A teaching-equipment supplier lends sets of robots to schools and repairs them in its own workshop. It needs a bare tracked robot chassis on which pupils mount their own controller, battery and sensors. It will run indoors on hard floors, carpet and door strips, and must turn on the spot.

Pupils are rough with it. They lift it fully loaded by either end, and jam a track with the motors at full power. Neither may bend anything. Worn parts must be replaceable singly with hand tools. Each motor must connect to the controller by a keyed plug, so that a motor can be changed without soldering in the school.

The controller board has four M2.5 screws on a 58 × 49 mm pattern. The sensor servo has a 23 × 12 mm body and two M2 screws 28 mm apart. The battery pack measures up to 75 × 30 × 40 mm and weighs up to 0.3 kg.

| Target | Value |
|---|---|
| Yearly volume | 1,000 |
| Length × width × height, at most | 200 × 250 × 135 mm |
| Bare mass, at most | 1.2 kg |
| Payload, battery included | 2.3 kg |
| Speed on the level, full payload, at least | 0.25 m/s |
| Ramp, up or down, full payload centred 25 mm above the deck | 15° |
| Vertical shock at full payload before any cushioning bottoms | 2 g |
| Clearance over the middle 80 mm of width, in the worst running position, at least | 25 mm |
| Supply | 9 V, 22 W running |
| Works cost, at most | €120 |

## Design

I measure y along the chassis from the middle wheel and z up from the floor. The idler is at the near end and the drive at the far end.

With 2.3 kg on about 1 kg of chassis, the weight is 3.3 × 9.81 = 32 N. On a 15° ramp the slope takes 8.4 N. Allowing 15% of the weight for track drag adds 4.9 N, so each track must pull 6.6 N. The jammed track turns out to be the case that sizes the running gear.

**Where the motors go**

At 1,000 a year I buy the gearmotor and the track. A stock 40 mm plastic link track on steel pins can be cut to length by pushing out a pin, and mended link by link. A rubber belt would come only in fixed lengths and be scrapped whole. Under pull the pitch is 8.9 mm, so a 15-tooth sprocket moves the track 133.5 mm a turn.

The brushed 33 mm gearmotor runs at 150 rpm free, with 0.29 N m rated and 0.93 N m stalled. A 100 rpm version gives only 0.22 m/s even unloaded, which misses the speed. A 300 rpm version would halve the rated torque to 0.145 N m, and the ramp needs 6.6 N × 21.2 mm = 0.14 N m, which leaves no margin. At 150 rpm the rated pull is 13.6 N a track. That also covers turning on the spot, because the tracks stand 179 mm apart on only 98 mm of ground length. Even at a grip of 1, with all the weight on the end wheels, it takes 32 × 98 / 2 / 179 + 2.4 = 11.2 N a track.

A sprocket at wheel height would keep the chassis low. But even with the gearbox turned so that the motor lies 6.5 mm above its shaft, the can would hang 13 mm off the floor. I therefore raise the sprocket to z = 73.5, and the can clears the floor by 50 mm. The track becomes a triangle over sprocket, idler and two road wheels. One more wheel at the same 48 mm spacing would make the chassis 225 mm long, so three a side it is.

The motors lie end to end. Each is 46 mm long, so 120 mm between the side plates leaves 28 mm for tags and leads. The width over the tracks is 219 mm.

**A track that must keep its length**

Cushioning means moving wheels, yet the track's length is fixed. If the idler at the near corner swung forward and up on a sprung arm, the loop would have to grow about 1.4 mm for each millimetre of rise. I have only about 2.4 mm of slack. So the idler is set by hand and clamped, and only the middle and far wheels are sprung.

Each sprung wheel hangs on a 25 mm arm that swings 32° and lifts it 11 mm. One extension spring of 3.3 N/mm pulls the arm down. It gives 2.8 N at the wheel at droop and 19 N at full rise. The spring post's head runs in a curved slot of the side plate and stops the arm both ways. One swing arm serves all four places, because its hub seat is countersunk on both faces.

The wheel's middle lies 27 mm outside its arm's inner face, so play at the pivot shows as tilt. A bearing only as long as the 3 mm arm, with 0.05 mm play, would tilt almost 1°. An 11 mm stainless hub cuts that to about 0.3°. It turns on a brass bush clamped to the plate, so tightening the screw cannot lock the arm.

The idler's arm turns ±7°, which takes up 10 mm of track, more than one link. Two M4 screws then clamp it flat to the side plate.

**What a jammed track bends**

A stalled motor pulls 0.93 N m / 21.2 mm = 44 N. With that in both runs, the idler's axle carries 85 N, which turns the arm about its pivot with up to 2 N m. The slot screw, tightened to 1.5 N m, clamps with about 1.9 kN. At 13.8 mm from the pivot, with friction of 0.15 on one face, it alone holds 3.9 N m.

The same 85 N acts 26 mm outside the arm's mid-plane. Across a 3 × 10 mm section this gives up to 147 MPa of bending, with twist on top. That is too near the 160 MPa yield of 5052-H32, so all arms are 6061-T6, which yields at 240 MPa. Twist and sideways bending bring the total to about 180 MPa. They are flat, so its poor bending does not matter.

The axle is an M4 × 45 screw. At the nut's face it sees 85 N × 20.8 mm over the thread's core, about 580 MPa. Class 8.8 yields at 640 MPa, which is too near, so I order class 12.9, which yields at 1,080 MPa.

The sprocket overhangs the gearbox. At 44 N the 5 mm shaft sees 44 × 26.5 / 10.7 = 109 MPa where its flat begins, or about 130 MPa with the stall torque; even mild steel yields at 235 MPa. An outer bearing would need another plate outside the track. Wear in the bush stays open: the gearbox's maker must be asked for its permitted side load, and the bearing added if that is too low.

**Sheet, bar and the cost aim**

The cost aim and 1,000 a year rule out moulds and press tools. The frame, but for the cross bar, is laser-cut 2 mm 5052-H32, which takes a 2 mm inside bend without cracking. The side plates carry everything. The floor plate, cross bar and far plate tie them, and the deck closes the top.

Moulded wheels would need a tool. Instead, each wheel is two laser-cut discs, 36 mm across, on a turned hub with two shielded 684 bearings, drawn together by three stock standoffs. The track's guide horns run between the discs. The sprocket is built the same way, with a dowel to keep its two rows of teeth in step. Its hub slides on until the shaft meets the floor of the bore, which lines it up with the wheels.

The cross bar is the weak tie. Lifted at its middle by the whole 32 N, a 14 mm waist of 2 mm sheet would see 32 × 120 / 4 / 9.3 = 103 MPa, and a jerk of 1.6 g would bend it. The bar is therefore 3 mm thick, with a 4.5 mm inside bend and its screws raised clear of it. At 32 × 120 / 4 / 21 = 46 MPa it stands a jerk of 3 g. At the other end the deck's tail is tied by a bracket to the far plate.

The deck carries the strap slots, centred at y = -5, which brings the loaded centre of mass near the middle of the wheelbase, and the servo's window at y = -26. At y = -5 a board 56 mm wide would cover that window, so the board pattern is centred at y = 10. This leaves 17 mm of cable opening behind the board. The battery is strapped to the floor plate, where 35 mm lies free ahead of the motors.

**Leads, assembly and repair**

Each motor has two 0.5 mm² leads, soldered on the bench, to a keyed two-pole socket in a shelf of the far plate, mouth up. A resettable fuse is soldered into the red lead, under a sleeve. No lead crosses a moving joint.

The spring anchors and clinch standoffs are pressed into the side plates, which are then screwed to floor plate and cross bar. Motors, arms with wheels, and sprockets follow. The tracks are pinned shut, then deck, bracket and far plate go on. Last, each idler is pushed forward until a finger presses the upper run down 9 mm, and clamped.

To change a motor, open the track, take off the sprocket, unclip both sockets, take off the far plate, and undo two screws. The new motor comes with leads and socket fitted.

**Check against the brief**

- Size: met. It is 177 mm long, or 181 with the idler fully forward, 219 wide, and 119.5 high over the screws.
- Mass: about 1.0 kg by estimate; to be weighed.
- Payload: 2.3 kg, met in the static checks above and at the deck's middle, where 45 mm of sheet is left between the openings: 23 × 109 / 4 / 30 = 21 MPa, against 160 MPa; to be tested.
- Speed: about 0.31 m/s by the motor's torque line; to be tested.
- Ramp: the estimated centre of mass lies 115 mm up and 46 mm from the far axle, which gives a tipping angle of 22° on rigid wheels. The far springs sink under the load and cost some 3° of that, by estimate. Starting or stopping on 15° then leaves only about 0.07 g, so the controller must take 0.5 s to reach speed or to stop. But pupils bring their own controller, so the wheelbase must grow until the tracks slip before the chassis tips. With 23 mm of wheel and track beyond each end axle, 4 mm for the idler and 8 mm for the far wheel's outward swing, the 200 mm allowed leave room for 142 mm, still short of the 179 mm between the tracks. With the load midway, that serves up to a grip of tan(32° - 3°) = 0.55, at which turning on the spot takes 0.55 × 32 × 142 / 2 / 179 + 2.4 = 9.4 N a track; the grip on carpet is to be tested.
- Shock: met by calculation. About the near axle, the far pair alone holds 2 × 19 × 106 / (32 × 52) = 2.4 g; with the middle pair, the springs bottom at about 3 g. The idlers are rigid and pass their knocks straight to the frame.
- Clearance: met. The far plate's foot is 44 mm up at rest, and about 29 mm with the far wheels fully risen.
- Carpet and door strips: not shown; the drag on carpet and the crossing of a strip at full payload are to be tested.
- Supply: met, 2 × 1.2 A × 9 V = 21.6 W. A stalled motor draws 4.5 A, which the controller must stand. That is 40 W of heat, so the resettable fuse in each motor's red lead cuts a jam short: it holds 1.6 A and trips above 3.2 A, so it also acts on a weak battery of 7.2 V, where a stall draws 4.5 × 7.2 / 9 = 3.6 A. Its trip time is to be tested.
- Lifting by either end: met at the cross bar by calculation, up to a jerk of 3 g. The tail is to be tested.
- Jammed track: arm, clamp, axle and shaft hold by calculation; the side plates and the gear teeth are to be tested.
- Board and servo: met, both at once. The board's edge at y = 10 - 28 = -18 clears the servo's, at y = -20, by 2 mm. The strap slots stay at y = -5 and carry the heavy load, as each millimetre that the payload moves brings the centre of mass 2.3 / 3.3 = 0.7 mm nearer the far axle. But the board lies over the inner pair of slots, so a heavy load carried with it must stand above it, which raises the centre of mass; this is to be tested on the ramp.
- Battery: it fits, 30 mm in the 35 mm free and 40 mm under the 55 mm below the deck, but a pack 40 mm high must be tilted in under the cross bar; to be tested.
- Keyed plugs: met, by one keyed socket for each motor.
- Single repair with hand tools: met for tracks, wheels, springs and motors. Arm hubs, spring posts, anchors, stop studs, clinch standoffs, bearings and the sprockets' dowels are pressed in, so they need a press or are replaced with their neighbour: missed for these. The clinch standoffs must become shouldered nuts. The hubs, posts, anchors and studs must be screwed in tight, as a loose hub in a 3 mm arm would bring the wheel's tilt back. The bearings and dowels must become push fits, secured against working loose; the fits are to be worked out.
- Cost: not costed; parts and work must be priced against the €120 before release. The stock drive and track, the shared discs and arms, and the absence of tooling serve it.

Other trade-offs remain. Only friction damps the springs. There is no brake, so a parked robot may creep on a ramp. The brief asks it to drive there, not to park; whether it must also hold, which would need a brake, is still to be asked of the supplier. Taking up a worn track also raises the idler, by up to 4 mm at the end of its range.

The model that follows draws the motor leads without their fuses. It has neither the longer wheelbase nor the screwed parts and push fits that single repair needs. Both hold up its release.

design.py (build123d, millimetres) builds the pieces and their assembly, and ends with product, the parts list, where each made piece names the folder of its shop programs. Its other words: bodies: what moves as one, the first standing still; joins: how the copies of a body hold; joints: a tree, each at 0 in the pose drawn; stops: copies that meet at the end of a range; couples: gears, screws, belts and cables; rolls: how it runs on the floor; springs: their two ends; cables: drawn only; order: each copy with the way it comes from, and how far; show: about six seconds of the product at work; set: formed after fitting; along: threaded on before the wire is fixed; carries: the load of its use; yearly: how many are made in a year; spec: the ratings, loads, sizes and flows of such a product; drives: what moves each axis; tools: tool points with their payload. Part 1 of 2:

FILE: design.py
"""Tracked robot chassis: a laser-cut aluminium frame on two link tracks, each with a gearmotor, an idler and two sprung wheels."""

import math

from build123d import *


# Sheet and holes
SHEET = 2
BEND_R = 2
BEND_OUT = BEND_R + SHEET
M3, M4 = 3, 4
M3_CLEAR, M4_CLEAR, M4_CLOSE = 3.4, 4.5, 4.3
M3_NUT, M4_NUT, M4_WASHER = 2.4, 3.2, 0.8  # heights to ISO 4032 and ISO 7089
LEAD_IN, FIT_PLAY, FIT_PRESS = 0.3, 0.05, 0.03  # a turned shaft's chamfer, and its play or its oversize in a reamed hole

# Side plates; outlines are corners (y, z, radius)
INNER_X = 60
OUTER_X = INNER_X + SHEET
DECK_Z = 114.5  # underside
FLANGE_Y = (-19, 67)
FLANGE_X = 49
FLANGE_ROOT = DECK_Z - BEND_OUT
RELIEF_Z = FLANGE_ROOT - 1.5
SIDE_OUTLINE = [
    (FLANGE_Y[0], FLANGE_ROOT, 0), (FLANGE_Y[0], RELIEF_Z, 0.9), (FLANGE_Y[0] - SHEET, RELIEF_Z, 0.9), (FLANGE_Y[0] - SHEET, 113, 1),
    (-56, 113, 3), (-69, 104, 4), (-70.5, 95, 2), (-57, 90, 5), (-35, 90, 3), (-26, 95.5, 4), (-17, 94, 5), (-8, 86, 8),
    (-1, 73.5, 3), (-29, 64.5, 4), (-32, 56, 6), (-31, 48.5, 4), (-16, 40, 8), (12, 37, 8),
    (36, 37, 8), (64, 40, 8), (83, 56, 4), (83, 70, 4), (70, 76, 4), (70, 81, 10),  # behind the motor
    (FLANGE_Y[1], 103, 10), (FLANGE_Y[1], FLANGE_ROOT, 0)]
WINDOW_TOP = 106.5
SIDE_WINDOWS = [
    [(-36, WINDOW_TOP, 1.2), (-36, 103.5, 1.2), (-19, 100.5, 1.5), (-19, WINDOW_TOP, 1.5)],
    [(-13, WINDOW_TOP, 2), (-13, 99, 2), (10, 96.5, 2), (10, WINDOW_TOP, 2)],
    [(21, WINDOW_TOP, 2), (21, 101, 4), (41, 84, 3), (56, 84, 2), (47, 102, 6), (39, WINDOW_TOP, 5)]]
SIDE_HOLES = [(-63, 100, 8), (-48, 105, 4), (7, 86, 9)]  # y, z, diameter

# Deck; half outlines are corners (x, y, radius)
DECK_END, DECK_BACK, BRACKET_WIDTH = 104, 69, 31
DECK_OUTLINE = [(10, -38, 2), (15, -33, 2), (64, -33, 3), (64, 6, 4), (62, 14, 4),
                (62, DECK_BACK, 4), (BRACKET_WIDTH / 2, DECK_BACK, 8), (BRACKET_WIDTH / 2, DECK_END, 3)]  # only a tail runs on to the bracket
DECK_SCREW_X = 54.5
DECK_SCREW_Y = (-10, 43, 62)
PAYLOAD_Y = -5  # the middle of the strap slots: a load here brings the centre of mass midway between the end axles
BOARD_Y, BOARD_HOLES, BOARD_HOLE_D = 10, (58, 49), 2.7  # Raspberry Pi pattern; the board, 56 wide, clears the servo
SERVO_Y, SERVO_WINDOW, SERVO_PITCH, SERVO_HOLE_D = -26, (23.5, 12.5), 28, 2.2  # SG90 servo, on two M2 screws in notches at the window's ends
CABLE_Y, CABLE_WINDOW = 48.5, (80, 17)  # the deck is open over the motors, where no load belongs
DECK_SLOT_X, DECK_SLOT_LENGTH = (18, 42), (26, 44)  # strap and screw slots
DECK_CENTRE_D = 20  # marks the load's place

# Floor plate: the seat of the battery, which is strapped through its slots
FLOOR_Z = 57  # underside
FLOOR_Y = (-12, 25)
FLOOR_EAR_Y, FLOOR_EAR_TOP = (-4, 20), 72
FLOOR_SCREW_Y, FLOOR_SCREW_Z = (0, 16), 67.5
FLOOR_NOTCH = (21, 17, 4)  # half width at the mouth and at the root, depth
FLOOR_HOLES = [(18.5, M3_CLEAR), (31, M4_CLEAR)]  # x, diameter
FLOOR_HOLE_Y, FLOOR_SLOT_X, FLOOR_SLOT_LENGTH = 7, 49.5, 14

# Cross bar: a tie and a handle, good for 97 N at its middle, which is the loaded weight at 3 g
BAR_SHEET, BAR_BEND_R = 3, 4.5
BAR_BEND_OUT = BAR_BEND_R + BAR_SHEET
BAR_Z = 87.5  # underside
BAR_Y, BAR_EAR_TOP = (-55, -32), 102
BAR_SCREW_Y, BAR_SCREW_Z = (-50, -40), 98
BAR_FRONT_NOTCH, BAR_BACK_NOTCH = (21, 16, 4), (12, 9.5, 5)
BAR_SLOT_AT, BAR_SLOT = (32.5, -40), (29, 7)
EAR_R, EAR_SETBACK = 3, 1.5

# Far plate and its bracket; half outlines are corners (x, z, radius)
FAR_Y = 86
FAR_TOP, FAR_STEP = 106, 1
FAR_FOOT = 44
FAR_EAR_Z, FAR_EAR_REACH, FAR_SCREW_Y = (55, 71), 15, 77.5  # ears that tie the side plates behind the motors
FAR_EAR_SCREW = (FAR_SCREW_Y, sum(FAR_EAR_Z) / 2)
FAR_STEPS = [(0, 36), (31, 9), (48, 10)]  # x, width
FAR_WINDOW = [(6, 62, 1), (6, 57, 1), (12, 57, 1), (25.5, 74.5, 3), (51.5, 84, 6), (51.5, 96.5, 5), (22.5, 96.5, 2), (10.5, 90.5, 2), (5, 90.5, 1), (2.7, 83, 0.5)]
FAR_HOLES = [(6, 50, M3_CLEAR), (14, 52, 7.5)]  # x, z, diameter
SHELF_X, SHELF_Z, SHELF_REACH = (29, 47), 60, 19  # a tab behind each motor holds its socket, mouth up; z is its underside
SOCKET_X, SOCKET_Y, SOCKET_CUTOUT = sum(SHELF_X) / 2, 76, (11, 7.3)  # for a two-pole snap-in housing of the Micro-Fit 3.0 kind
SOCKET_BODY, SOCKET_SPAN, SOCKET_FLANGE = 7, (-8, 10), (14, 1)  # square; from and to; length and height
SOCKET_EAR, SOCKET_EAR_X, SOCKET_BARB = (0.7, 3.5), 5.4, (0.6, 3)  # thickness and width; outer face; height and ramp
SOCKET_PITCH, SOCKET_POCKET, SOCKET_KEY, SOCKET_PIN = 3, (2.5, 7), 0.7, (0.6, 5)
BRACKET_FOOT = 95
BRACKET_SCREW_X, BRACKET_SCREW_Y, BRACKET_SCREW_Z = 8.5, 98.5, 100
BRACKET_SLOT_Z, BRACKET_SLOT = 105.5, (8, 2)

# Gearmotor of the 33GB-520 kind
MOTOR_Y, MOTOR_Z, MOTOR_D = 40, 67, 33
GEARBOX_LENGTH, RING_LENGTH, CAN_LENGTH, CAP_LENGTH = 17.5, 17, 22, 3.5
RING_D, CAN_D, CAP_BOSS_D, CAP_BOSS_LENGTH, CAP_KEY = 32.6, 32, 9, 3, (6, 1, 2)
VENT_D, VENT_AT, VENT_ANGLE = 2, 2.5, -60
TAG_R, TAG_WIDTH, TAG_LENGTH, TAG_THICK, TAG_EYE_AT, TAG_EYE = 13, 3, 7, 0.4, 4.4, (3.6, 1.5)
LEAD_D, LEAD_FALL, LEAD_LOOP = 1.5, 0.15, 7  # leads of 0.5 mm2, and the radius of their slack under the socket
CAP_CLOCK = {-1: 12, 1: 100}  # the tags' angle on the left and on the right motor
SHAFT_OFFSET, SHAFT_D, SHAFT_FLAT, SHAFT_LENGTH, SHAFT_BOSS_D, SHAFT_CHAMFER = 6.5, 5, 2, 14.5, 9, 0.6
MOTOR_SCREW_PITCH, MOTOR_THREAD_DEPTH, SHAFT_INSIDE = 26, 5, 8
SPROCKET = (MOTOR_Y, MOTOR_Z + SHAFT_OFFSET)

# Track: a 40 mm plastic link track as sold for models, shortened by pushing out pins
TRACK_X, TRACK_WIDTH, LINKS = 89.5, 40, 43
PITCH = 8.9  # from pin to pin under pull, with the play of every hinge drawn out
GROUND_LINKS = 11  # from the near axle to the far one
RISING_LINKS, ENTRY_ANGLE = 8, 25  # the free run behind, which holds most of the slack, and where it meets the sprocket
KNUCKLE_R, KNUCKLE_STEP, KNUCKLE_PLAY, HINGE_GAP = 1.7, 4.75, 0.3, 0.25
WEB_TOP, TAB_TOP, RIB_TOP = 0.5, 1.3, 3.3  # outward from the pins
TAB_FROM, EDGE_STEP = 2.8, 0.5
RIB_Y, RIB_TAPER, RIB_END = (0.7, 3.2), 0.2, 1.2
GUSSET_WIDTH, GUSSET_TOP = 0.7, 2.6
SIPE_X, SIPE_WIDTH, SIPE_DEPTH, SIPE_ANGLE = (3, 7.5, 12), 0.4, 0.4, 40
GATE_D, GATE_DEPTH = 1.4, 0.3
WINDOW_X, WINDOW_WIDTH, WINDOW_LENGTH = 2 * KNUCKLE_STEP, 3.2, PITCH - KNUCKLE_R - RIB_Y[1]
WINDOW_Y = RIB_Y[1] + WINDOW_LENGTH / 2
HORN_BASE, HORN_TIP, HORN_HEIGHT = (2, 4.4), (1.2, 1.6), 3.4
PIN_D, PIN_HOLE_D = 1.5, 1.7

# Wheels
WHEEL_D = 36
AXLE_Z = WHEEL_D / 2 + KNUCKLE_R + RIB_TOP
DISC_GAP = 2 * WINDOW_X - SHEET
WHEEL_WIDTH = DISC_GAP + 2 * SHEET
STANDOFF_AF, STANDOFF_THREAD = 4.6, 6
WHEEL_BOLT_R, WHEEL_WINDOW_D = 11.5, 7
HUB_D, HUB_BORE, DISC_BORE = 13, 7.8, 11
HUB_SPIGOT_D = DISC_BORE - FIT_PLAY
BEARING_D, BEARING_RING_D, BEARING_WIDTH = 9, 5.6, 4  # 684 ZZ
SEAT_D = BEARING_D - 0.01  # N7, a light press for the turning outer ring
TUBE_D, TUBE_BORE, TUBE_LENGTH = 5.5, 4.1, WHEEL_WIDTH - 2 * BEARING_WIDTH
AXLE_SHIM, AXLE_LENGTH = 0.3, 45
SPACER_D, SPACER_BORE, SPACER_LENGTH = 7, 4.2, 10

# Sprockets
TEETH = 15
PITCH_R = PITCH / 2 / math.sin(math.pi / TEETH)
ROOT_R, SHOULDER_R, TIP_R = 19.1, 20, 22.6
TOOTH_BASE, TOOTH_SHOULDER, TOOTH_TIP = 3, 2.7, 1.2
SPROCKET_BOLT_R, SPROCKET_WINDOW_R, SPROCKET_WINDOW_D, SPROCKET_BORE = 9.5, 12, 8, 8
DOWEL_D, DOWEL_LENGTH, DOWEL_R, DOWEL_ANGLE = 3, 22, 13.5, 27  # ISO 2338 m6: it keeps the two rows of teeth in step
DOWEL_HOLE = DOWEL_D - 0.02
DRIVE_HUB_D, DRIVE_FLANGE_D, DRIVE_FLANGE, DRIVE_HUB_LENGTH = 13, 26, 2, 16.5
DRIVE_PILOT_D = SPROCKET_BORE - FIT_PLAY  # it centres both discs
DRIVE_BORE = DRIVE_HUB_LENGTH - (TRACK_X - WHEEL_WIDTH / 2 - INNER_X - SHAFT_LENGTH)  # the shaft's end on its floor lines the sprocket up with the wheels
DRIVE_DRILL, REAMER_SHORT = SHAFT_D - 0.2, 0.5
SET_SCREW_AT, SET_SCREW_LENGTH = 12, 5  # from the flange's face; a key reaches them between side plate and track
SET_SCREWS = [(0, SHAFT_FLAT), (120, SHAFT_D / 2)]  # angle, and radius of the tip: one on the flat, one on the round
SPROCKET_CLOCK = {-1: 6.5, 1: 1.5}  # in teeth, left and right: both set screws then face away from the far spring

# Arms; places are (y, z)
ARM_THICK, ARM_WIDTH, TAIL_WIDTH, AXLE_BOSS_R, TAIL_R, ARM_BLEND = 3, 10, 7, 5.25, 4, 2
ARM_BORE, SLOT_PLAY = 7.2, 0.6

# Swing arms: each turns by a long hub on a bush that is clamped to the side plate
MIDDLE_PIVOT, FAR_PIVOT = (15, 43), (33, 43)
ARM_AXLE = (-15, AXLE_Z - MIDDLE_PIVOT[1])  # from the pivot
ARM_RANGE = (0, 32)  # the empty chassis stands on its droop stops; 11 mm of bump
ARM_SHIM, ARM_SHIM_D, ARM_SHIM_BORE, ARM_PLAY = 0.5, 12, 7.4, 0.3
ARM_X = OUTER_X + ARM_SHIM
ARM_HUB_D, ARM_HUB_LENGTH, ARM_HUB_SEAT, ARM_HUB_BOSS_R = 12, 11, 10, 7.5
ARM_HUB_FLARE, ARM_HUB_CONE = 0.5, 0.7  # its end is flared into the arm's countersink by a cone punch
BUSH_BORE, BUSH_FLANGE_D, BUSH_FLANGE = 4.1, 10, 1
BUSH_D, BUSH_LENGTH = ARM_BORE - FIT_PLAY, ARM_SHIM + ARM_HUB_LENGTH + ARM_PLAY
TAIL_LENGTH, TAIL_ANGLE, TAIL_ROOT = 16, 122, (3, 0)  # the tail is cranked clear of the coils
ARM_ANCHOR = (-29, 1.7)  # from the pivot

# Near arm: it carries the idler, and is swung to tension the track, then clamped flat to the side plate by two screws.
# It is set so that a finger presses the upper run down 9 mm: the 2.4 mm of slack that the sprung wheels draw on.
NEAR_AXLE = (FAR_PIVOT[0] - ARM_AXLE[0] - GROUND_LINKS * PITCH, AXLE_Z)
NEAR_PIVOT, NEAR_STOP, NEAR_PEG = (-20, 53), (-25, 60.5), (-27, 38)
NEAR_ELBOW, NEAR_KNEE, NEAR_BOSS_R = (-29.5, 40.5), (-27.5, 47), 6.5
NEAR_RANGE = (-7, 7)  # takes up 10 mm of track, more than one link
NEAR_LOCK, LOCK_LUG_R, LOCK_WASHER = (-10, 62.5), 7.5, (12, 4.3, 1)  # the second screw, in a slot of the arm; washer to ISO 7093
CLINCH_D, CLINCH_LENGTH = 7.1, 4  # self-clinching standoffs M4 x 4, flush inside the side plate; they end 1 below the arm's face
STUD_HOLE, STUD_GRIP, STUD_LENGTH, STUD_HEAD = 4, 0.08, 8, (7, 2.6)
AXLE_WASHER = (8, 4.1, ARM_SHIM)  # DIN 988: it lines the idler up with the other wheels

# Springs, wound open so that they have no initial tension: 3.3 N/mm, which gives 2.8 N at the wheel at droop and 19 N at bump
SPRING_D, SPRING_WIRE, SPRING_COILS, SPRING_PITCH = 6.6, 0.9, 11, 1.05
SPRING_PRELOAD = 0.8  # stretch at droop; the free length is held to 0.3
SPRING_X = TRACK_X - TRACK_WIDTH / 2 - SPRING_D / 2  # the coils stay inboard of the track's edge
# Their hooks lie in the grooves of pins that are pressed in up to a shoulder; the post's head is also the arm's stop
PIN_SEAT, PIN_HEAD_D, PIN_SHANK_D, PIN_CAP = 3.5, 4.5, 3.4, 1
GROOVE_D, GROOVE_WIDTH = 1.6, 1.4
POST_HEAD, ANCHOR_HEAD = 2.2, 4.5
POST_GROOVE, ANCHOR_GROOVE = SPRING_X - ARM_X, SPRING_X - INNER_X  # from the shoulder
HOOK_SEAT = GROOVE_D / 2 + SPRING_WIRE


def toward(start, distance, degrees):
    return (start[0] + distance * math.cos(math.radians(degrees)), start[1] + distance * math.sin(math.radians(degrees)))


def heading(start, end):
    return math.degrees(math.atan2(end[1] - start[1], end[0] - start[0]))


def between(start, end):
    return (end[0] - start[0], end[1] - start[1])


ARM_POST = toward((0, 0), TAIL_LENGTH, TAIL_ANGLE)
SPRING_LENGTH = math.dist(ARM_POST, ARM_ANCHOR) + 2 * HOOK_SEAT  # fitted, over its hooks


def swing_arm(pivot, lean):
    """The places of a road wheel's arm; lean is 1 if its wheel lies on the near side of the pivot."""
    axle, post, anchor = ((pivot[0] + lean * y, pivot[1] + z) for y, z in (ARM_AXLE, ARM_POST, ARM_ANCHOR))
    return dict(pivot=pivot, axle=axle, anchor=anchor, stop=post, stop_d=PIN_HEAD_D, lean=lean, range=ARM_RANGE)


NEAR = dict(pivot=NEAR_PIVOT, axle=NEAR_AXLE, stop=NEAR_STOP, stop_d=STUD_HOLE, lean=1, range=NEAR_RANGE)
SPRUNG = {"middle": swing_arm(MIDDLE_PIVOT, 1), "far": swing_arm(FAR_PIVOT, -1)}
STATIONS = {"near": NEAR, **SPRUNG}


# ---------------------------------------------------------------- sketches

def outline(corners):
    """A polygon whose corners (u, v, radius) are rounded."""
    with BuildSketch() as shape:
        Polygon(*[corner[:2] for corner in corners], align=None)
        for u, v, radius in corners:
            if radius:
                fillet(shape.vertices().sort_by_distance((u, v, 0))[0], radius)
    return shape.sketch


def both_halves(half):
    return [*half, *((-u, v, radius) for u, v, radius in reversed(half))]


def both_sides(*places):
    return [(side * u, v) for u, v in places for side in (-1, 1)]


def bend_section(u, v, inside=BEND_R, sheet=SHEET):
    """The quarter ring of a bend about the origin, on the side that the signs u and v give."""
    outside = inside + sheet
    with BuildSketch() as ring:
        Circle(outside)
        Circle(inside, mode=Mode.SUBTRACT)
        with Locations((u * outside / 2, v * outside / 2)):
            Rectangle(outside, outside, mode=Mode.INTERSECT)
    return ring.sketch


def ear_sketch(span, root, top, holes=()):
    """A flange from the end of its bend to its rounded top."""
    with BuildSketch() as ear:
        add(outline([(span[0], root, 0), (span[1], root, 0), (span[1], top, EAR_R), (span[0], top, EAR_R)]))
        if holes:
            with Locations(*holes):
                Circle(M3_CLEAR / 2, mode=Mode.SUBTRACT)
    return ear.sketch


def arc_slot(centre, through, first, last, width):
    """A slot about centre, from first to last degrees beyond the place that it runs through."""
    with BuildSketch() as slot:
        with BuildLine() as path:
            CenterArc(centre, math.dist(centre, through), heading(centre, through) + first, last - first)
        SlotArc(path.wire(), width)
    return slot.sketch


def stop_slot(station):
    """The curved slot whose ends stop an arm's post or stud both ways."""
    spare = math.degrees(SLOT_PLAY / 2 / math.dist(station["pivot"], station["stop"]))
    (low, high), lean = station["range"], station["lean"]
    return arc_slot(station["pivot"], station["stop"], -lean * (low + spare), -lean * (high - spare), station["stop_d"] + SLOT_PLAY)


def side_sketch():
    with BuildSketch() as side:
        add(outline(SIDE_OUTLINE))
        for window in SIDE_WINDOWS:
            add(outline(window), mode=Mode.SUBTRACT)
        for y, z, diameter in SIDE_HOLES:
            with Locations((y, z)):
                Circle(diameter / 2, mode=Mode.SUBTRACT)
        with Locations(*[(y, BAR_SCREW_Z) for y in BAR_SCREW_Y], *[(y, FLOOR_SCREW_Z) for y in FLOOR_SCREW_Y], *MOTOR_SCREWS, FAR_EAR_SCREW):
            Circle(M3_CLEAR / 2, mode=Mode.SUBTRACT)
        with Locations(SPROCKET):
            Circle((SHAFT_BOSS_D + 0.3) / 2, mode=Mode.SUBTRACT)
        with Locations(MIDDLE_PIVOT, FAR_PIVOT):
            Circle(M4_CLOSE / 2, mode=Mode.SUBTRACT)
        for station in STATIONS.values():
            add(stop_slot(station), mode=Mode.SUBTRACT)
    return side.sketch


def deck_sketch():
    with BuildSketch() as deck:
        add(outline(both_halves(DECK_OUTLINE)))
        with Locations(*DECK_SCREWS):
            Circle(M3_CLEAR / 2, mode=Mode.SUBTRACT)
        with Locations((0, BOARD_Y)):
            with GridLocations(*BOARD_HOLES, 2, 2):
                Circle(BOARD_HOLE_D / 2, mode=Mode.SUBTRACT)
        with Locations((0, PAYLOAD_Y)):
            Circle(DECK_CENTRE_D / 2, mode=Mode.SUBTRACT)
            for x, length in zip(DECK_SLOT_X, DECK_SLOT_LENGTH):
                with GridLocations(2 * x, 0, 2, 1):
                    SlotOverall(length, M3_CLEAR, rotation=90, mode=Mode.SUBTRACT)
        with Locations((0, SERVO_Y)):
            RectangleRounded(*SERVO_WINDOW, 0.5, mode=Mode.SUBTRACT)
            SlotCenterToCenter(SERVO_PITCH, SERVO_HOLE_D, mode=Mode.SUBTRACT)
        with Locations((0, CABLE_Y)):
            RectangleRounded(*CABLE_WINDOW, 6, mode=Mode.SUBTRACT)
    return deck.sketch


def floor_sketch():
    (front, back), (mouth, root, depth), edge = FLOOR_Y, FLOOR_NOTCH, INNER_X - BEND_OUT
    with BuildSketch() as floor:
        add(outline(both_halves([(root, front + depth, 2), (mouth, front, 2), (edge - EAR_SETBACK, front, 2), (edge - EAR_SETBACK, FLOOR_EAR_Y[0], 1), (edge, FLOOR_EAR_Y[0], 0),
                                 (edge, FLOOR_EAR_Y[1], 0), (edge - EAR_SETBACK, FLOOR_EAR_Y[1], 1), (edge - EAR_SETBACK, back, 2)])))
        for x, diameter in FLOOR_HOLES:
            with Locations(*both_sides((x, FLOOR_HOLE_Y))):
                Circle(diameter / 2, mode=Mode.SUBTRACT)
        with Locations(*both_sides((FLOOR_SLOT_X, FLOOR_HOLE_Y))):
            SlotOverall(FLOOR_SLOT_LENGTH, M3_CLEAR, rotation=90, mode=Mode.SUBTRACT)
    return floor.sketch


def floor_ear_sketch():
    return ear_sketch(FLOOR_EAR_Y, FLOOR_Z + BEND_OUT, FLOOR_EAR_TOP, [(y, FLOOR_SCREW_Z) for y in FLOOR_SCREW_Y])


def bar_sketch():
    (front, back), edge = BAR_Y, INNER_X - BAR_BEND_OUT
    with BuildSketch() as bar:
        add(outline(both_halves([(BAR_FRONT_NOTCH[1], front + BAR_FRONT_NOTCH[2], 2), (BAR_FRONT_NOTCH[0], front, 2), (edge, front, 0), (edge, back, 0),
                                 (BAR_BACK_NOTCH[0], back, 1.5), (BAR_BACK_NOTCH[1], back - BAR_BACK_NOTCH[2], 1.5)])))
        with Locations(*both_sides(BAR_SLOT_AT)):
            RectangleRounded(*BAR_SLOT, 2, mode=Mode.SUBTRACT)
    return bar.sketch


def bar_ear_sketch():
    return ear_sketch(BAR_Y, BAR_Z + BAR_BEND_OUT, BAR_EAR_TOP)


def far_sketch():
    (low, high), edge = FAR_EAR_Z, INNER_X - BEND_OUT
    relief, (inner, outer), root = edge - EAR_SETBACK, SHELF_X, SHELF_Z + BEND_OUT
    slit = root + EAR_SETBACK
    with BuildSketch() as plate:
        add(outline(both_halves([(inner - SHEET, FAR_FOOT, 5), (inner - SHEET, slit, 0.9), (inner, slit, 0.9), (inner, root, 0),
                                 (outer, root, 0), (outer, slit, 0.9), (outer + SHEET, slit, 0.9), (outer + SHEET, low - 4, 2),
                                 (relief, low - 4, 2), (relief, low, 1), (edge, low, 0), (edge, high, 0), (relief, high, 0.9), (relief, high + SHEET, 0.9),
                                 (INNER_X, high + SHEET, 2), (INNER_X, FAR_TOP, 2)])))
        for x, width in FAR_STEPS:
            with Locations(*both_sides((x, FAR_TOP))):
                RectangleRounded(width, 2 * FAR_STEP, 0.5)
        add(outline(both_halves(FAR_WINDOW)), mode=Mode.SUBTRACT)
        for x, z, diameter in [*FAR_HOLES, (BRACKET_SCREW_X, BRACKET_SCREW_Z, M3_CLEAR)]:
            with Locations(*both_sides((x, z))):
                Circle(diameter / 2, mode=Mode.SUBTRACT)
    return plate.sketch


def far_ear_sketch():
    return ear_sketch(FAR_EAR_Z, BEND_OUT, FAR_EAR_REACH, [(FAR_EAR_SCREW[1], FAR_Y + SHEET - FAR_SCREW_Y)])


def shelf_sketch():
    with BuildSketch() as shelf:
        add(ear_sketch(SHELF_X, BEND_OUT, SHELF_REACH))
        with Locations((SOCKET_X, FAR_Y + SHEET - SOCKET_Y)):
            RectangleRounded(*SOCKET_CUTOUT, 0.4, mode=Mode.SUBTRACT)
    return shelf.sketch


def bracket_leg_sketch():
    with BuildSketch() as leg:
        add(ear_sketch(BRACKET_X, FLANGE_ROOT, BRACKET_FOOT, both_sides((BRACKET_SCREW_X, BRACKET_SCREW_Z))))
        with Locations((0, BRACKET_SLOT_Z)):
            SlotOverall(*BRACKET_SLOT, mode=Mode.SUBTRACT)
    return leg.sketch


def bracket_top_sketch():
    return ear_sketch(BRACKET_X, FAR_Y + SHEET + BEND_OUT, DECK_END, both_sides((BRACKET_SCREW_X, BRACKET_SCREW_Y)))


def arm_sketch(bars, bosses, axle):
    """An arm about its pivot: bars between places, round bosses, blends where they meet, and the axle's hole."""
    with BuildSketch() as arm:
        for start, end, width in bars:
            with Locations(((start[0] + end[0]) / 2, (start[1] + end[1]) / 2)):
                Rectangle(math.dist(start, end), width, rotation=heading(start, end))
        for place, radius in bosses:
            with Locations(place):
                Circle(radius)
        fillet(arm.vertices(), ARM_BLEND)
        with Locations(axle):
            Circle(M4_CLOSE / 2, mode=Mode.SUBTRACT)
    return arm.sketch


def swing_arm_sketch():
    return arm_sketch([((0, 0), ARM_AXLE, ARM_WIDTH), (TAIL_ROOT, ARM_POST, TAIL_WIDTH)],
                      [((0, 0), ARM_HUB_BOSS_R), (ARM_AXLE, AXLE_BOSS_R), (ARM_POST, TAIL_R)], ARM_AXLE)


def near_arm_sketch():
    axle, elbow, knee, lock = (between(NEAR_PIVOT, place) for place in (NEAR_AXLE, NEAR_ELBOW, NEAR_KNEE, NEAR_LOCK))
    with BuildSketch() as arm:
        add(arm_sketch([(elbow, axle, ARM_WIDTH), (elbow, knee, ARM_WIDTH), (NEAR_ARM_PEG, (0, 0), ARM_WIDTH), ((0, 0), lock, ARM_WIDTH),
                        (knee, NEAR_ARM_STOP, TAIL_WIDTH), (NEAR_ARM_STOP, lock, TAIL_WIDTH)],
                       [((0, 0), NEAR_BOSS_R), (axle, AXLE_BOSS_R), (NEAR_ARM_PEG, AXLE_BOSS_R), (knee, AXLE_BOSS_R), (NEAR_ARM_STOP, TAIL_R), (lock, LOCK_LUG_R)], axle))
        add(arc_slot((0, 0), lock, *NEAR_RANGE, CLINCH_D + LEAD_IN), mode=Mode.SUBTRACT)
    return arm.sketch


def wheel_disc_sketch():
    with BuildSketch() as disc:
        Circle(WHEEL_D / 2)
        with PolarLocations(WHEEL_BOLT_R, 3):
            Circle(M3_CLEAR / 2, mode=Mode.SUBTRACT)
        with PolarLocations(WHEEL_BOLT_R, 3, start_angle=60):
            Circle(WHEEL_WINDOW_D / 2, mode=Mode.SUBTRACT)
    return disc.sketch


def sprocket_sketch():
    flank = [(ROOT_R - 0.5, TOOTH_BASE / 2, 0), (SHOULDER_R, TOOTH_SHOULDER / 2, 3), (TIP_R, TOOTH_TIP / 2, 0.5)]
    tooth = outline([*((r, -w, blend) for r, w, blend in flank), *reversed(flank)])
    with BuildSketch() as disc:
        Circle(ROOT_R)
        with PolarLocations(0, TEETH):
            add(tooth)
        with PolarLocations(SPROCKET_BOLT_R, 3):
            Circle(M3_CLEAR / 2, mode=Mode.SUBTRACT)
        with PolarLocations(SPROCKET_WINDOW_R, 3, start_angle=60):
            Circle(SPROCKET_WINDOW_D / 2, mode=Mode.SUBTRACT)
    return disc.sketch


MOTOR_SCREWS = [(MOTOR_Y + way * MOTOR_SCREW_PITCH / 2, MOTOR_Z) for way in (-1, 1)]
DECK_SCREWS = both_sides(*[(DECK_SCREW_X, y) for y in DECK_SCREW_Y], (BRACKET_SCREW_X, BRACKET_SCREW_Y))
ANCHORS, CLINCHES = [station["anchor"] for station in SPRUNG.values()], [NEAR_PIVOT, NEAR_LOCK]
NEAR_ARM_PEG, NEAR_ARM_STOP = between(NEAR_PIVOT, NEAR_PEG), between(NEAR_PIVOT, NEAR_STOP)
DOWEL_AT = toward((0, 0), DOWEL_R, DOWEL_ANGLE)
BRACKET_X = (-BRACKET_WIDTH / 2, BRACKET_WIDTH / 2)
ON_END = (Align.CENTER, Align.CENTER, Align.MIN)


# ---------------------------------------------------------------- frame

def side_flange_sketch():
    return ear_sketch(FLANGE_Y, INNER_X - BEND_R, FLANGE_X)


def make_right_side_plate():
    with BuildPart() as plate:
        with BuildSketch(Plane.YZ.offset(INNER_X)):
            add(side_sketch())
        extrude(amount=SHEET, dir=(1, 0, 0))
        with BuildSketch(Plane.XZ.offset(-FLANGE_Y[1])):
            with Locations((INNER_X - BEND_R, FLANGE_ROOT)):
                add(bend_section(1, 1))
        extrude(amount=FLANGE_Y[1] - FLANGE_Y[0], dir=(0, -1, 0))
        with BuildSketch(Plane.YX.offset(-DECK_Z)):
            add(side_flange_sketch())
        extrude(amount=SHEET, dir=(0, 0, -1))
        with Locations(*[(DECK_SCREW_X, y, DECK_Z) for y in DECK_SCREW_Y]):
            Hole(M3_CLEAR / 2, SHEET)
        with Locations(Plane.YZ.offset(OUTER_X)):
            with Locations(*ANCHORS):
                Hole(PIN_SEAT / 2, SHEET)
            with Locations(*CLINCHES):
                Hole(CLINCH_D / 2, SHEET)
    return plate.part


def make_left_side_plate():
    with BuildPart() as plate:
        add(make_right_side_plate())
        mirror(about=Plane.YZ, mode=Mode.REPLACE)
    return plate.part


def make_deck():
    with BuildPart() as deck:
        extrude(deck_sketch(), amount=SHEET, dir=(0, 0, 1))
    return deck.part


def channel(web, ear, span, underside, drilled=(), inside=BEND_R, sheet=SHEET):
    """A cross member whose two ears are bent up against the side plates."""
    outside = inside + sheet
    with BuildPart() as member:
        with BuildSketch(Plane.XZ.offset(-span[1])):
            with Locations((INNER_X - outside, underside + outside)):
                add(bend_section(1, -1, inside, sheet))
        extrude(amount=span[1] - span[0], dir=(0, -1, 0))
        with BuildSketch(Plane.YZ.offset(INNER_X)):
            add(ear)
        extrude(amount=sheet, dir=(-1, 0, 0))
        for place in drilled:
            with Locations(Plane.YZ.offset(INNER_X) * Pos(*place)):
                Hole(M3_CLEAR / 2, sheet)
        mirror(about=Plane.YZ)
        with BuildSketch(Plane.XY.offset(underside)):
            add(web)
        extrude(amount=sheet, dir=(0, 0, 1))
    return member.part


def make_floor_plate():
    return channel(floor_sketch(), floor_ear_sketch(), FLOOR_EAR_Y, FLOOR_Z)


def make_cross_bar():
    return channel(bar_sketch(), bar_ear_sketch(), BAR_Y, BAR_Z, [(y, BAR_SCREW_Z) for y in BAR_SCREW_Y], BAR_BEND_R, BAR_SHEET)


def make_far_plate():
    with BuildPart() as shelves:
        with BuildSketch(Plane.YZ.offset(SHELF_X[0])):
            with Locations((SHELF_Z + BEND_OUT, BEND_OUT)):
                add(bend_section(-1, -1))
        extrude(amount=SHELF_X[1] - SHELF_X[0], dir=(1, 0, 0))
        with BuildSketch(Plane.XZ.offset(-SHELF_Z)):
            add(shelf_sketch())
        extrude(amount=SHEET, dir=(0, 1, 0))
        mirror(about=Plane.YZ)
    with BuildPart() as plate:
        add(channel(far_sketch(), far_ear_sketch(), FAR_EAR_Z, 0))
        add(shelves.part)
    return plate.part


def make_bracket():
    with BuildPart() as bracket:
        with BuildSketch(Plane.XZ.offset(-FAR_Y - SHEET)):
            add(bracket_leg_sketch())
        extrude(amount=SHEET, dir=(0, 1, 0))
        with BuildSketch(Plane.YZ):
            with Locations((FAR_Y + SHEET + BEND_OUT, FLANGE_ROOT)):
                add(bend_section(-1, 1))
        extrude(amount=BRACKET_WIDTH / 2, both=True)
        with BuildSketch(Plane.XY.offset(DECK_Z)):
            add(bracket_top_sketch())
        extrude(amount=SHEET, dir=(0, 0, -1))
    return bracket.part


# ---------------------------------------------------------------- suspension and wheels

def make_near_arm():
    with BuildPart() as arm:
        extrude(near_arm_sketch(), amount=ARM_THICK, dir=(0, 0, 1))
        Hole(ARM_BORE / 2)
        with Locations(NEAR_ARM_PEG):
            Hole(M3 / 2)
        with Locations(NEAR_ARM_STOP):
            Hole(STUD_HOLE / 2)
    return arm.part


def make_swing_arm():
    """Countersunk on both faces, as it serves either way up."""
    with BuildPart() as arm:
        extrude(swing_arm_sketch(), amount=ARM_THICK, dir=(0, 0, 1))
        with Locations(Plane.XY.offset(ARM_THICK), Plane.YX):
            CounterSinkHole(ARM_HUB_SEAT / 2, ARM_HUB_SEAT / 2 + ARM_HUB_FLARE, ARM_THICK, counter_sink_angle=90)
        with Locations(ARM_POST):
            Hole(PIN_SEAT / 2)
    return arm.part


def make_arm_hub(flared=True):
    """The flared end is z = 0, flush with the arm's inner face."""
    bore, seat, barrel = ARM_BORE / 2, (ARM_HUB_SEAT + FIT_PRESS) / 2, ARM_HUB_D / 2
    cone = ARM_HUB_CONE if flared else LEAD_IN
    lip = [(seat + ARM_HUB_FLARE, 0), (seat, ARM_HUB_FLARE)] if flared else [(seat - LEAD_IN, 0), (seat, LEAD_IN)]
    with BuildPart() as hub:
        with BuildSketch(Plane.XZ):
            Polygon((bore, cone), (bore + cone, 0), *lip, (seat, ARM_THICK), (barrel, ARM_THICK), (barrel, ARM_HUB_LENGTH),
                    (bore + LEAD_IN, ARM_HUB_LENGTH), (bore, ARM_HUB_LENGTH - LEAD_IN), align=None)
        revolve(axis=Axis.Z)
    return hub.part


def make_pivot_bush():
    with BuildPart() as bush:
        Cylinder(BUSH_FLANGE_D / 2, BUSH_FLANGE, align=ON_END)
        Cylinder(BUSH_D / 2, BUSH_FLANGE + BUSH_LENGTH, align=ON_END)
        chamfer(bush.edges().sort_by(Axis.Z)[-1], LEAD_IN)
        Hole(BUSH_BORE / 2)
    return bush.part


def hook_pin(head, grip, groove):
    """Its shoulder is z = 0; the capped end passes through the sheet, and takes a hook in its groove."""
    with BuildPart() as pin:
        Cylinder(PIN_SHANK_D / 2, groove + GROOVE_WIDTH / 2 + PIN_CAP, align=ON_END)
        chamfer(pin.edges().sort_by(Axis.Z)[-1], LEAD_IN)
        Cylinder((PIN_SEAT + FIT_PRESS) / 2, grip, align=ON_END)
        with Locations((0, 0, -head)):
            Cylinder(PIN_HEAD_D / 2, head, align=ON_END)
        with BuildSketch(Plane.XY.offset(groove)):
            Circle(PIN_HEAD_D / 2)
            Circle(GROOVE_D / 2, mode=Mode.SUBTRACT)
        extrude(amount=GROOVE_WIDTH / 2, both=True, mode=Mode.SUBTRACT)
    return pin.part


def make_spring_post():
    return hook_pin(POST_HEAD, ARM_THICK, POST_GROOVE)


def make_spring_anchor():
    return hook_pin(ANCHOR_HEAD, SHEET, ANCHOR_GROOVE)


def ring(outside, bore, length):
    with BuildPart() as tube:
        Cylinder(outside / 2, length, align=ON_END)
        Hole(bore / 2)
    return tube.part


def make_spring():
    coils, hook = SPRING_COILS * SPRING_PITCH + SPRING_WIRE + SPRING_PRELOAD, (SPRING_D - SPRING_WIRE) / 2
    with BuildPart() as spring:
        with Locations((0, 0, SPRING_LENGTH / 2)):
            Cylinder(SPRING_D / 2, coils)
        Hole(SPRING_D / 2 - SPRING_WIRE)
        with Locations((0, 0, SPRING_D / 2), (0, 0, SPRING_LENGTH - SPRING_D / 2)):
            Torus(hook, SPRING_WIRE / 2, rotation=(90, 0, 0))
        with Locations((hook, 0, SPRING_LENGTH / 2)):
            Cylinder(0.4 * SPRING_WIRE, SPRING_LENGTH - SPRING_D)
    return spring.part


def make_wheel_disc():
    with BuildPart() as disc:
        extrude(wheel_disc_sketch(), amount=SHEET, dir=(0, 0, 1))
        Hole(DISC_BORE / 2)
    return disc.part


def make_wheel_hub():
    with BuildPart() as hub:
        Cylinder(HUB_D / 2, DISC_GAP)
        Cylinder(HUB_SPIGOT_D / 2, WHEEL_WIDTH)
        Hole(HUB_BORE / 2)
        with Locations(Plane.XY.offset(WHEEL_WIDTH / 2), Plane.YX.offset(WHEEL_WIDTH / 2)):
            Hole(SEAT_D / 2, BEARING_WIDTH)
        rims = hub.edges().filter_by(GeomType.CIRCLE).group_by(Axis.Z)
        chamfer(rims[0] + rims[-1], LEAD_IN)
    return hub.part


def make_bearing_tube():
    return ring(TUBE_D, TUBE_BORE, TUBE_LENGTH)


# ---------------------------------------------------------------- sprockets

def make_sprocket_disc():
    with BuildPart() as disc:
        extrude(sprocket_sketch(), amount=SHEET, dir=(0, 0, 1))
        Hole(SPROCKET_BORE / 2)
        with Locations(DOWEL_AT):
            Hole(DOWEL_HOLE / 2)
    return disc.part


def make_drive_hub():
    """The flange's face is z = 0; the blind bore takes the gearmotor's 5 mm D shaft."""
    with BuildPart() as hub:
        with Locations((0, 0, -DRIVE_HUB_LENGTH)):
            Cylinder(DRIVE_HUB_D / 2, DRIVE_HUB_LENGTH, align=ON_END)
        with Locations((0, 0, -DRIVE_FLANGE)):
            Cylinder(DRIVE_FLANGE_D / 2, DRIVE_FLANGE, align=ON_END)
        Cylinder(DRIVE_PILOT_D / 2, WHEEL_WIDTH, align=ON_END)
        ends = hub.edges().filter_by(GeomType.CIRCLE).sort_by(Axis.Z)
        chamfer([ends[0], ends[-1]], LEAD_IN)
        with Locations(Plane.YX.offset(DRIVE_HUB_LENGTH)):
            Hole(DRIVE_DRILL / 2, DRIVE_BORE)
            CounterSinkHole(SHAFT_D / 2, SHAFT_D / 2 + LEAD_IN, DRIVE_BORE - REAMER_SHORT, counter_sink_angle=90)
        with PolarLocations(SPROCKET_BOLT_R, 3):
            Hole(M3_CLEAR / 2, DRIVE_FLANGE)
        for angle, _ in SET_SCREWS:
            with BuildSketch(Plane((0, 0, -SET_SCREW_AT), z_dir=(*toward((0, 0), 1, angle), 0))):
                Circle(M4 / 2)
            extrude(amount=DRIVE_HUB_D, mode=Mode.SUBTRACT)
    return hub.part


# ---------------------------------------------------------------- bought parts

def track_link():
    """Four knuckles turn on the last link's pin at y = 0, and five grip this link's own at y = PITCH; +z meets the ground."""
    web_from, web_to = KNUCKLE_R + HINGE_GAP, PITCH - KNUCKLE_R - HINGE_GAP
    width = KNUCKLE_STEP - KNUCKLE_PLAY
    rib_half = 3 * KNUCKLE_STEP + width / 2
    with BuildPart() as link:
        # web, and the tab at its edge
        for start, end, first, top in ((0, rib_half, web_from, WEB_TOP), (rib_half, TRACK_WIDTH / 2, TAB_FROM, TAB_TOP)):
            with BuildSketch(Plane.YZ.offset(start)):
                Polygon((first, -KNUCKLE_R), (web_to, -KNUCKLE_R), (web_to, top), (first, top), align=None)
            extrude(amount=end - start)
        # cross rib, which overhangs the last link's knuckles
        with BuildSketch(Plane.YZ):
            Polygon((web_from, 0), (RIB_Y[1], 0), (RIB_Y[1], WEB_TOP), (RIB_Y[1] - RIB_TAPER, RIB_TOP), (RIB_Y[0] + RIB_TAPER, RIB_TOP),
                    (RIB_Y[0], web_from), (web_from, web_from), align=None)
        extrude(amount=rib_half)
        # knuckles under the rib, and their holes, on whose outer wall the pin bears
        with BuildSketch(*[Plane.YZ.offset(n * KNUCKLE_STEP - width / 2) for n in (1, 3)]):
            Circle(KNUCKLE_R)
            Polygon((0, -KNUCKLE_R), (web_from, -KNUCKLE_R), (web_from, web_from), (RIB_Y[0], web_from), (0, KNUCKLE_R), align=None)
            with Locations(((PIN_HOLE_D - PIN_D) / 2, 0)):
                Circle(PIN_HOLE_D / 2, mode=Mode.SUBTRACT)
        extrude(amount=width)
        # knuckles of the other hinge, and the pin in them
        for start, end in ((0, width / 2), (WINDOW_X - width / 2, WINDOW_X + width / 2), (rib_half + KNUCKLE_PLAY, TRACK_WIDTH / 2 - EDGE_STEP)):
            with BuildSketch(Plane.YZ.offset(start)):
                with Locations((PITCH, 0)):
                    Circle(KNUCKLE_R)
                Polygon((web_to, -KNUCKLE_R), (PITCH, -KNUCKLE_R), (PITCH, WEB_TOP), (web_to, WEB_TOP), align=None)
            extrude(amount=end - start)
        with BuildSketch(Plane.YZ):
            with Locations((PITCH, 0)):
                Circle(PIN_D / 2)
        extrude(amount=TRACK_WIDTH / 2)
        # gussets behind the rib
        gussets = (width / 2 - GUSSET_WIDTH, WINDOW_X - WINDOW_WIDTH / 2 - GUSSET_WIDTH, WINDOW_X + WINDOW_WIDTH / 2)
        with BuildSketch(*[Plane.YZ.offset(x) for x in gussets]):
            Polygon((web_from, 0), (web_to, 0), (web_to, TAB_TOP), (web_from, GUSSET_TOP), align=None)
        extrude(amount=GUSSET_WIDTH)
        # window for the sprocket's tooth
        with BuildSketch():
            with Locations((WINDOW_X, WINDOW_Y)):
                Rectangle(WINDOW_WIDTH, WINDOW_LENGTH)
        extrude(amount=RIB_TOP, both=True, mode=Mode.SUBTRACT)
        # guide horn
        for size, z in ((HORN_BASE, -KNUCKLE_R), (HORN_TIP, -KNUCKLE_R - HORN_HEIGHT)):
            with BuildSketch(Plane.XY.offset(z)):
                with Locations((WINDOW_X - WINDOW_WIDTH / 2 - HORN_BASE[0] / 2, PITCH / 2)):
                    Rectangle(*size)
        loft(ruled=True)
        # sloped end of the rib, and its sipes
        with BuildSketch(Plane.XZ):
            Polygon((rib_half, web_from + RIB_TAPER), (rib_half, RIB_TOP), (rib_half - RIB_END, RIB_TOP), align=None)
        extrude(amount=-PITCH, mode=Mode.SUBTRACT)
        with BuildSketch(Plane.XY.offset(RIB_TOP)):
            with Locations(*[(x, sum(RIB_Y) / 2) for x in SIPE_X]):
                Rectangle(PITCH / 2, SIPE_WIDTH, rotation=SIPE_ANGLE)
        extrude(amount=-SIPE_DEPTH, mode=Mode.SUBTRACT)
        mirror(about=Plane.YZ)
        # mark of the gate
        with Locations((0, sum(RIB_Y) / 2, RIB_TOP)):
            Hole(GATE_D / 2, GATE_DEPTH)
    return link.part


def make_track(side):
    """A closed chain of links round wheels and sprocket; the right one is fitted the other way round."""
    pins, link = track_pins()[::-side], track_link()
    seats = [Plane((0, *start), x_dir=(side, 0, 0), z_dir=(0, *toward((0, 0), 1, heading(start, end) + 90 * side))) for start, end in zip(pins, pins[1:] + pins[:1])]
    return Compound([Location(seat) * link for seat in seats])


def make_gearbox():
    """The mounting face is z = 0, and the output lies toward +y."""
    with BuildPart() as box:
        with Locations((0, 0, -GEARBOX_LENGTH)):
            Cylinder(MOTOR_D / 2, GEARBOX_LENGTH, align=ON_END)
        chamfer(box.edges().filter_by(GeomType.CIRCLE), 0.4)
        with Locations((0, SHAFT_OFFSET)):
            Cylinder(SHAFT_BOSS_D / 2, SHEET, align=ON_END)
            Hole(SHAFT_D / 2 + 0.02, SHAFT_INSIDE)
        with GridLocations(MOTOR_SCREW_PITCH, 0, 2, 1):
            Hole(M3 / 2, MOTOR_THREAD_DEPTH)
    return box.part


def make_motor_can():
    """From the gearbox at z = 0, with its flux ring, its vent and the two notches that key the cap."""
    with BuildPart() as can:
        Cylinder(CAN_D / 2, CAN_LENGTH, align=ON_END)
        Cylinder(RING_D / 2, RING_LENGTH, align=ON_END)
        fillet(can.edges().sort_by(Axis.Z)[0], 1)
        with Locations((0, 0, CAN_LENGTH - CAP_KEY[2])):
            with GridLocations(0, CAN_D - CAP_KEY[1], 1, 2):
                Box(*CAP_KEY, align=ON_END, mode=Mode.SUBTRACT)
        with Locations(Plane((*toward((0, 0), RING_D / 2, VENT_ANGLE), VENT_AT), z_dir=(*toward((0, 0), 1, VENT_ANGLE), 0))):
            Hole(VENT_D / 2, 1)
    return can.part


def make_motor_cap():
    with BuildPart() as cap:
        Cylinder(CAN_D / 2, CAP_LENGTH, align=ON_END)
        with Locations((0, 0, -CAP_KEY[2])):
            with GridLocations(0, CAN_D - CAP_KEY[1], 1, 2):
                Box(*CAP_KEY, align=ON_END)
        Cylinder(CAN_D / 2, 4 * CAP_LENGTH, mode=Mode.INTERSECT)
        Cylinder(CAP_BOSS_D / 2, CAP_LENGTH + CAP_BOSS_LENGTH, align=ON_END)
        fillet(cap.edges().sort_by(Axis.Z)[-1], 0.6)
    return cap.part


def make_motor_tag():
    with BuildPart() as tag:
        with BuildSketch(Plane.YZ):
            add(outline([(-TAG_WIDTH / 2, 0, 0), (TAG_WIDTH / 2, 0, 0), (TAG_WIDTH / 2, TAG_LENGTH, 1.4), (-TAG_WIDTH / 2, TAG_LENGTH, 1.4)]))
            with Locations((0, TAG_EYE_AT)):
                SlotOverall(*TAG_EYE, rotation=90, mode=Mode.SUBTRACT)
        extrude(amount=TAG_THICK / 2, both=True)
    return tag.part


def make_output_shaft():
    with BuildPart() as shaft:
        with Locations((0, 0, -SHAFT_INSIDE)):
            Cylinder(SHAFT_D / 2 - 0.01, SHAFT_LENGTH + SHAFT_INSIDE, align=ON_END)
        chamfer(shaft.edges().sort_by(Axis.Z)[-1], SHAFT_CHAMFER)
        with Locations((SHAFT_FLAT, 0, SHEET + 1)):
            Box(1, SHAFT_D, SHAFT_LENGTH, align=(Align.MIN, Align.CENTER, Align.MIN), mode=Mode.SUBTRACT)
    return shaft.part


def make_socket():
    """The flange bears under the shelf at z = 0, two barbed ears snap over it, and the leads enter from below."""
    (bottom, top), (thick, width), (barb, ramp), (pocket, depth) = SOCKET_SPAN, SOCKET_EAR, SOCKET_BARB, SOCKET_POCKET
    with BuildPart() as socket:
        with BuildSketch(Plane.XZ):
            Polygon((0, top), (0, top - 1), (SOCKET_EAR_X - thick, top - 1), (SOCKET_EAR_X - thick, LEAD_IN), (SOCKET_EAR_X, LEAD_IN), (SOCKET_EAR_X, SHEET),
                    (SOCKET_EAR_X + barb, SHEET), (SOCKET_EAR_X, SHEET + ramp), (SOCKET_EAR_X, top), align=None)
        extrude(amount=width / 2, both=True)
        mirror(about=Plane.YZ)
        with Locations((0, 0, bottom)):
            Box(SOCKET_BODY, SOCKET_BODY, top - bottom, align=ON_END)
        with Locations((0, 0, -SOCKET_FLANGE[1])):
            Box(SOCKET_FLANGE[0], SOCKET_BODY, SOCKET_FLANGE[1], align=ON_END)
        # two pockets, one with keyed corners, and their pins
        with BuildSketch(Plane.XY.offset(top)) as pockets:
            with GridLocations(0, SOCKET_PITCH, 1, 2):
                Rectangle(pocket, pocket)
            chamfer(pockets.vertices().group_by(Axis.Y)[-1], SOCKET_KEY)
        extrude(amount=-depth, mode=Mode.SUBTRACT)
        with Locations((0, 0, top - depth)):
            with GridLocations(0, SOCKET_PITCH, 1, 2):
                Box(SOCKET_PIN[0], *SOCKET_PIN, align=ON_END)
    return socket.part


def make_screw(thread, length):
    """ISO 4762."""
    head, key = {M3: (5.5, 2.5), M4: (7, 3)}[thread]
    with BuildPart() as screw:
        Cylinder(head / 2, thread, align=ON_END)
        with Locations((0, 0, -length)):
            Cylinder(thread / 2, length, align=ON_END)
        ends = screw.edges().filter_by(GeomType.CIRCLE).sort_by(Axis.Z)
        chamfer([ends[0], ends[-1]], thread / 10)
        with BuildSketch(Plane.XY.offset(thread)):
            RegularPolygon(key / 2, 6, major_radius=False)
        extrude(amount=-0.55 * thread, mode=Mode.SUBTRACT)
    return screw.part


def domed(head_d, head, rim, shank_d, length):
    """A round head on its shank, about z, bearing at z = 0."""
    with BuildPart() as fastener:
        with BuildSketch(Plane.XZ):
            with BuildLine():
                Polyline((0, head), (0, -length), (shank_d / 2 - 0.4, -length), (shank_d / 2, 0.4 - length), (shank_d / 2, 0), (head_d / 2, 0), (head_d / 2, rim))
                RadiusArc((head_d / 2, rim), (head_d / 5, head), -head_d / 2)
                Line((head_d / 5, head), (0, head))
            make_face()
        revolve(axis=Axis.Z)
    return fastener.part


def make_button_screw(length, flanged=False):
    """ISO 7380-1 M4, or ISO 7380-2 with its flange."""
    head_d, head, key, flange_d, flange = 7.6, 2.2, 2.5, 9.4, 0.8
    with BuildPart() as screw:
        add(domed(head_d, head, 0.35, M4, length))
        if flanged:
            Cylinder(flange_d / 2, flange, align=ON_END)
        with BuildSketch(Plane.XY.offset(head)):
            RegularPolygon(key / 2, 6, major_radius=False)
        extrude(amount=-1.3, mode=Mode.SUBTRACT)
    return screw.part


def make_stop_stud():
    return domed(*STUD_HEAD, 0.5, STUD_HOLE + STUD_GRIP, STUD_LENGTH)


def make_set_screw():
    """ISO 4026 M4."""
    with BuildPart() as screw:
        with Locations((0, 0, -SET_SCREW_LENGTH)):
            Cylinder(M4 / 2, SET_SCREW_LENGTH, align=ON_END)
        chamfer(screw.edges().sort_by(Axis.Z)[0], 0.45)
        with BuildSketch():
            RegularPolygon(1, 6, major_radius=False)
        extrude(amount=-2, mode=Mode.SUBTRACT)
    return screw.part


def make_dowel():
    with BuildPart() as dowel:
        Cylinder(DOWEL_D / 2, DOWEL_LENGTH, align=ON_END)
        chamfer(dowel.edges().filter_by(GeomType.CIRCLE), LEAD_IN)
    return dowel.part


def make_nut(thread, flats, height):
    with BuildPart() as nut:
        Cylinder(flats / math.sqrt(3), height, align=ON_END)
        chamfer(nut.edges().filter_by(GeomType.CIRCLE), 0.06 * flats)
        with BuildSketch():
            RegularPolygon(flats / 2, 6, major_radius=False)
        extrude(amount=height, mode=Mode.INTERSECT)
        Hole(thread / 2)
    return nut.part


def make_standoff():
    with BuildPart() as standoff:
        with BuildSketch():
            RegularPolygon(STANDOFF_AF / 2, 6, major_radius=False, rotation=30)
        extrude(amount=DISC_GAP / 2, both=True)
        with Locations(Plane.XY.offset(DISC_GAP / 2), Plane.YX.offset(DISC_GAP / 2)):
            Hole(M3 / 2, STANDOFF_THREAD)
    return standoff.part

# ---------------------------------------------------------------- the run of the track

def on_circle(centre, radius, first, last, step):
    """Pins round a wheel, from one angle to about another."""
    return [toward(centre, radius, first + n * step) for n in range(round((last - first) / step) + 1)]


def bow(start, end, links, way):
    """The pins within a free run, which bows outward (way 1) or inward."""
    low, high = 0, 20
    for _ in range(40):
        kink = (low + high) / 2
        chord = PITCH * math.sin(math.radians(links * kink / 2)) / math.sin(math.radians(kink / 2))
        low, high = (kink, high) if chord > math.dist(start, end) else (low, kink)
    pins = [start]
    for n in range(links - 1):
        pins.append(toward(pins[-1], PITCH, heading(start, end) + way * kink * (n - (links - 1) / 2)))
    return pins[1:]


def track_pins():
    """All pins of one track, anticlockwise in (y, z): near wheel, lower run, far wheel, rising run, sprocket, upper run."""
    far_axle, rim = STATIONS["far"]["axle"], WHEEL_D / 2 + KNUCKLE_R
    radius, step = math.hypot(rim, PITCH / 2), 2 * math.degrees(math.atan2(PITCH / 2, rim))
    climb, descent = heading(far_axle, SPROCKET), heading(SPROCKET, NEAR_AXLE) % 360
    near = on_circle(NEAR_AXLE, radius, 270 - step / 2, descent - 100, -step)[::-1]
    lower = [toward(near[-1], n * PITCH, 0) for n in range(1, GROUND_LINKS + 1)]
    far = on_circle(far_axle, radius, step / 2 - 90, climb - 90 - step, step)
    on_teeth = on_circle(SPROCKET, PITCH_R, ENTRY_ANGLE, descent - 80, 360 / TEETH)
    pins = near + lower + far + bow(far[-1], on_teeth[0], RISING_LINKS, 1) + on_teeth
    return pins + bow(on_teeth[-1], near[0], LINKS + 1 - len(pins), -1)


# ---------------------------------------------------------------- places of the copies

SIDES = {"left": -1, "right": 1}
places, stop_pins, clamps, bodies = {}, {}, {}, {"frame": []}
joins, order, springs, cables = [], [], [], []


def copy(piece, place, body="frame"):
    """Notes a copy of a piece on a body, and gives its name."""
    places.setdefault(piece, []).append(place)
    name = f"{piece}-{len(places[piece])}"
    bodies.setdefault(body, []).append(name)
    return name


def across(side, x, place, way=1, turn=0):
    """At x from the middle, with the piece's z pointing outward (way 1) or inward, and its x turned from +y toward +z."""
    return Location(Plane((side * x, *place), x_dir=(0, *toward((0, 0), 1, turn)), z_dir=(side * way, 0, 0)))


def flat(side, x, place, turn=0, lean=1, thick=SHEET):
    """A flat piece whose inner face lies at x from the middle, and whose outline is the same on both sides."""
    return across(side, x + thick * (side != lean), place, side * lean, turn + 90 * (1 - lean))


def put(names, way, travel=20):
    return {"put": [names] if isinstance(names, str) else names, "from": way, "travel": travel}


def build_frame():
    plates = {-1: copy("Left side plate", Location()), 1: copy("Right side plate", Location())}
    order.append({"put": [copy("Floor plate", Location())]})
    for side in SIDES.values():
        out, inward = [side, 0, 0], [-side, 0, 0]
        pressed = [copy(piece, across(side, INNER_X, place)) for piece, spots in (("Clinch standoff", CLINCHES), ("Spring anchor", ANCHORS)) for place in spots]
        joins.extend([pin, plates[side], "press"] for pin in pressed)
        order.extend([{"group": plates[side], "steps": [{"put": [plates[side]]}, put(pressed, inward)]}, put("@" + plates[side], out),
                      put([copy("Screw M3x8", across(side, OUTER_X, (y, FLOOR_SCREW_Z))) for y in FLOOR_SCREW_Y], out),
                      put([copy("Nut M3", across(side, INNER_X - SHEET, (y, FLOOR_SCREW_Z), -1)) for y in FLOOR_SCREW_Y], inward)])
    order.append(put(copy("Cross bar", Location()), [0, -1, 0], 50))
    for side in SIDES.values():
        order.extend([put([copy("Screw M3x8", across(side, INNER_X - BAR_SHEET, (y, BAR_SCREW_Z), -1)) for y in BAR_SCREW_Y], [-side, 0, 0]),
                      put([copy("Nut M3", across(side, OUTER_X, (y, BAR_SCREW_Z))) for y in BAR_SCREW_Y], [side, 0, 0])])
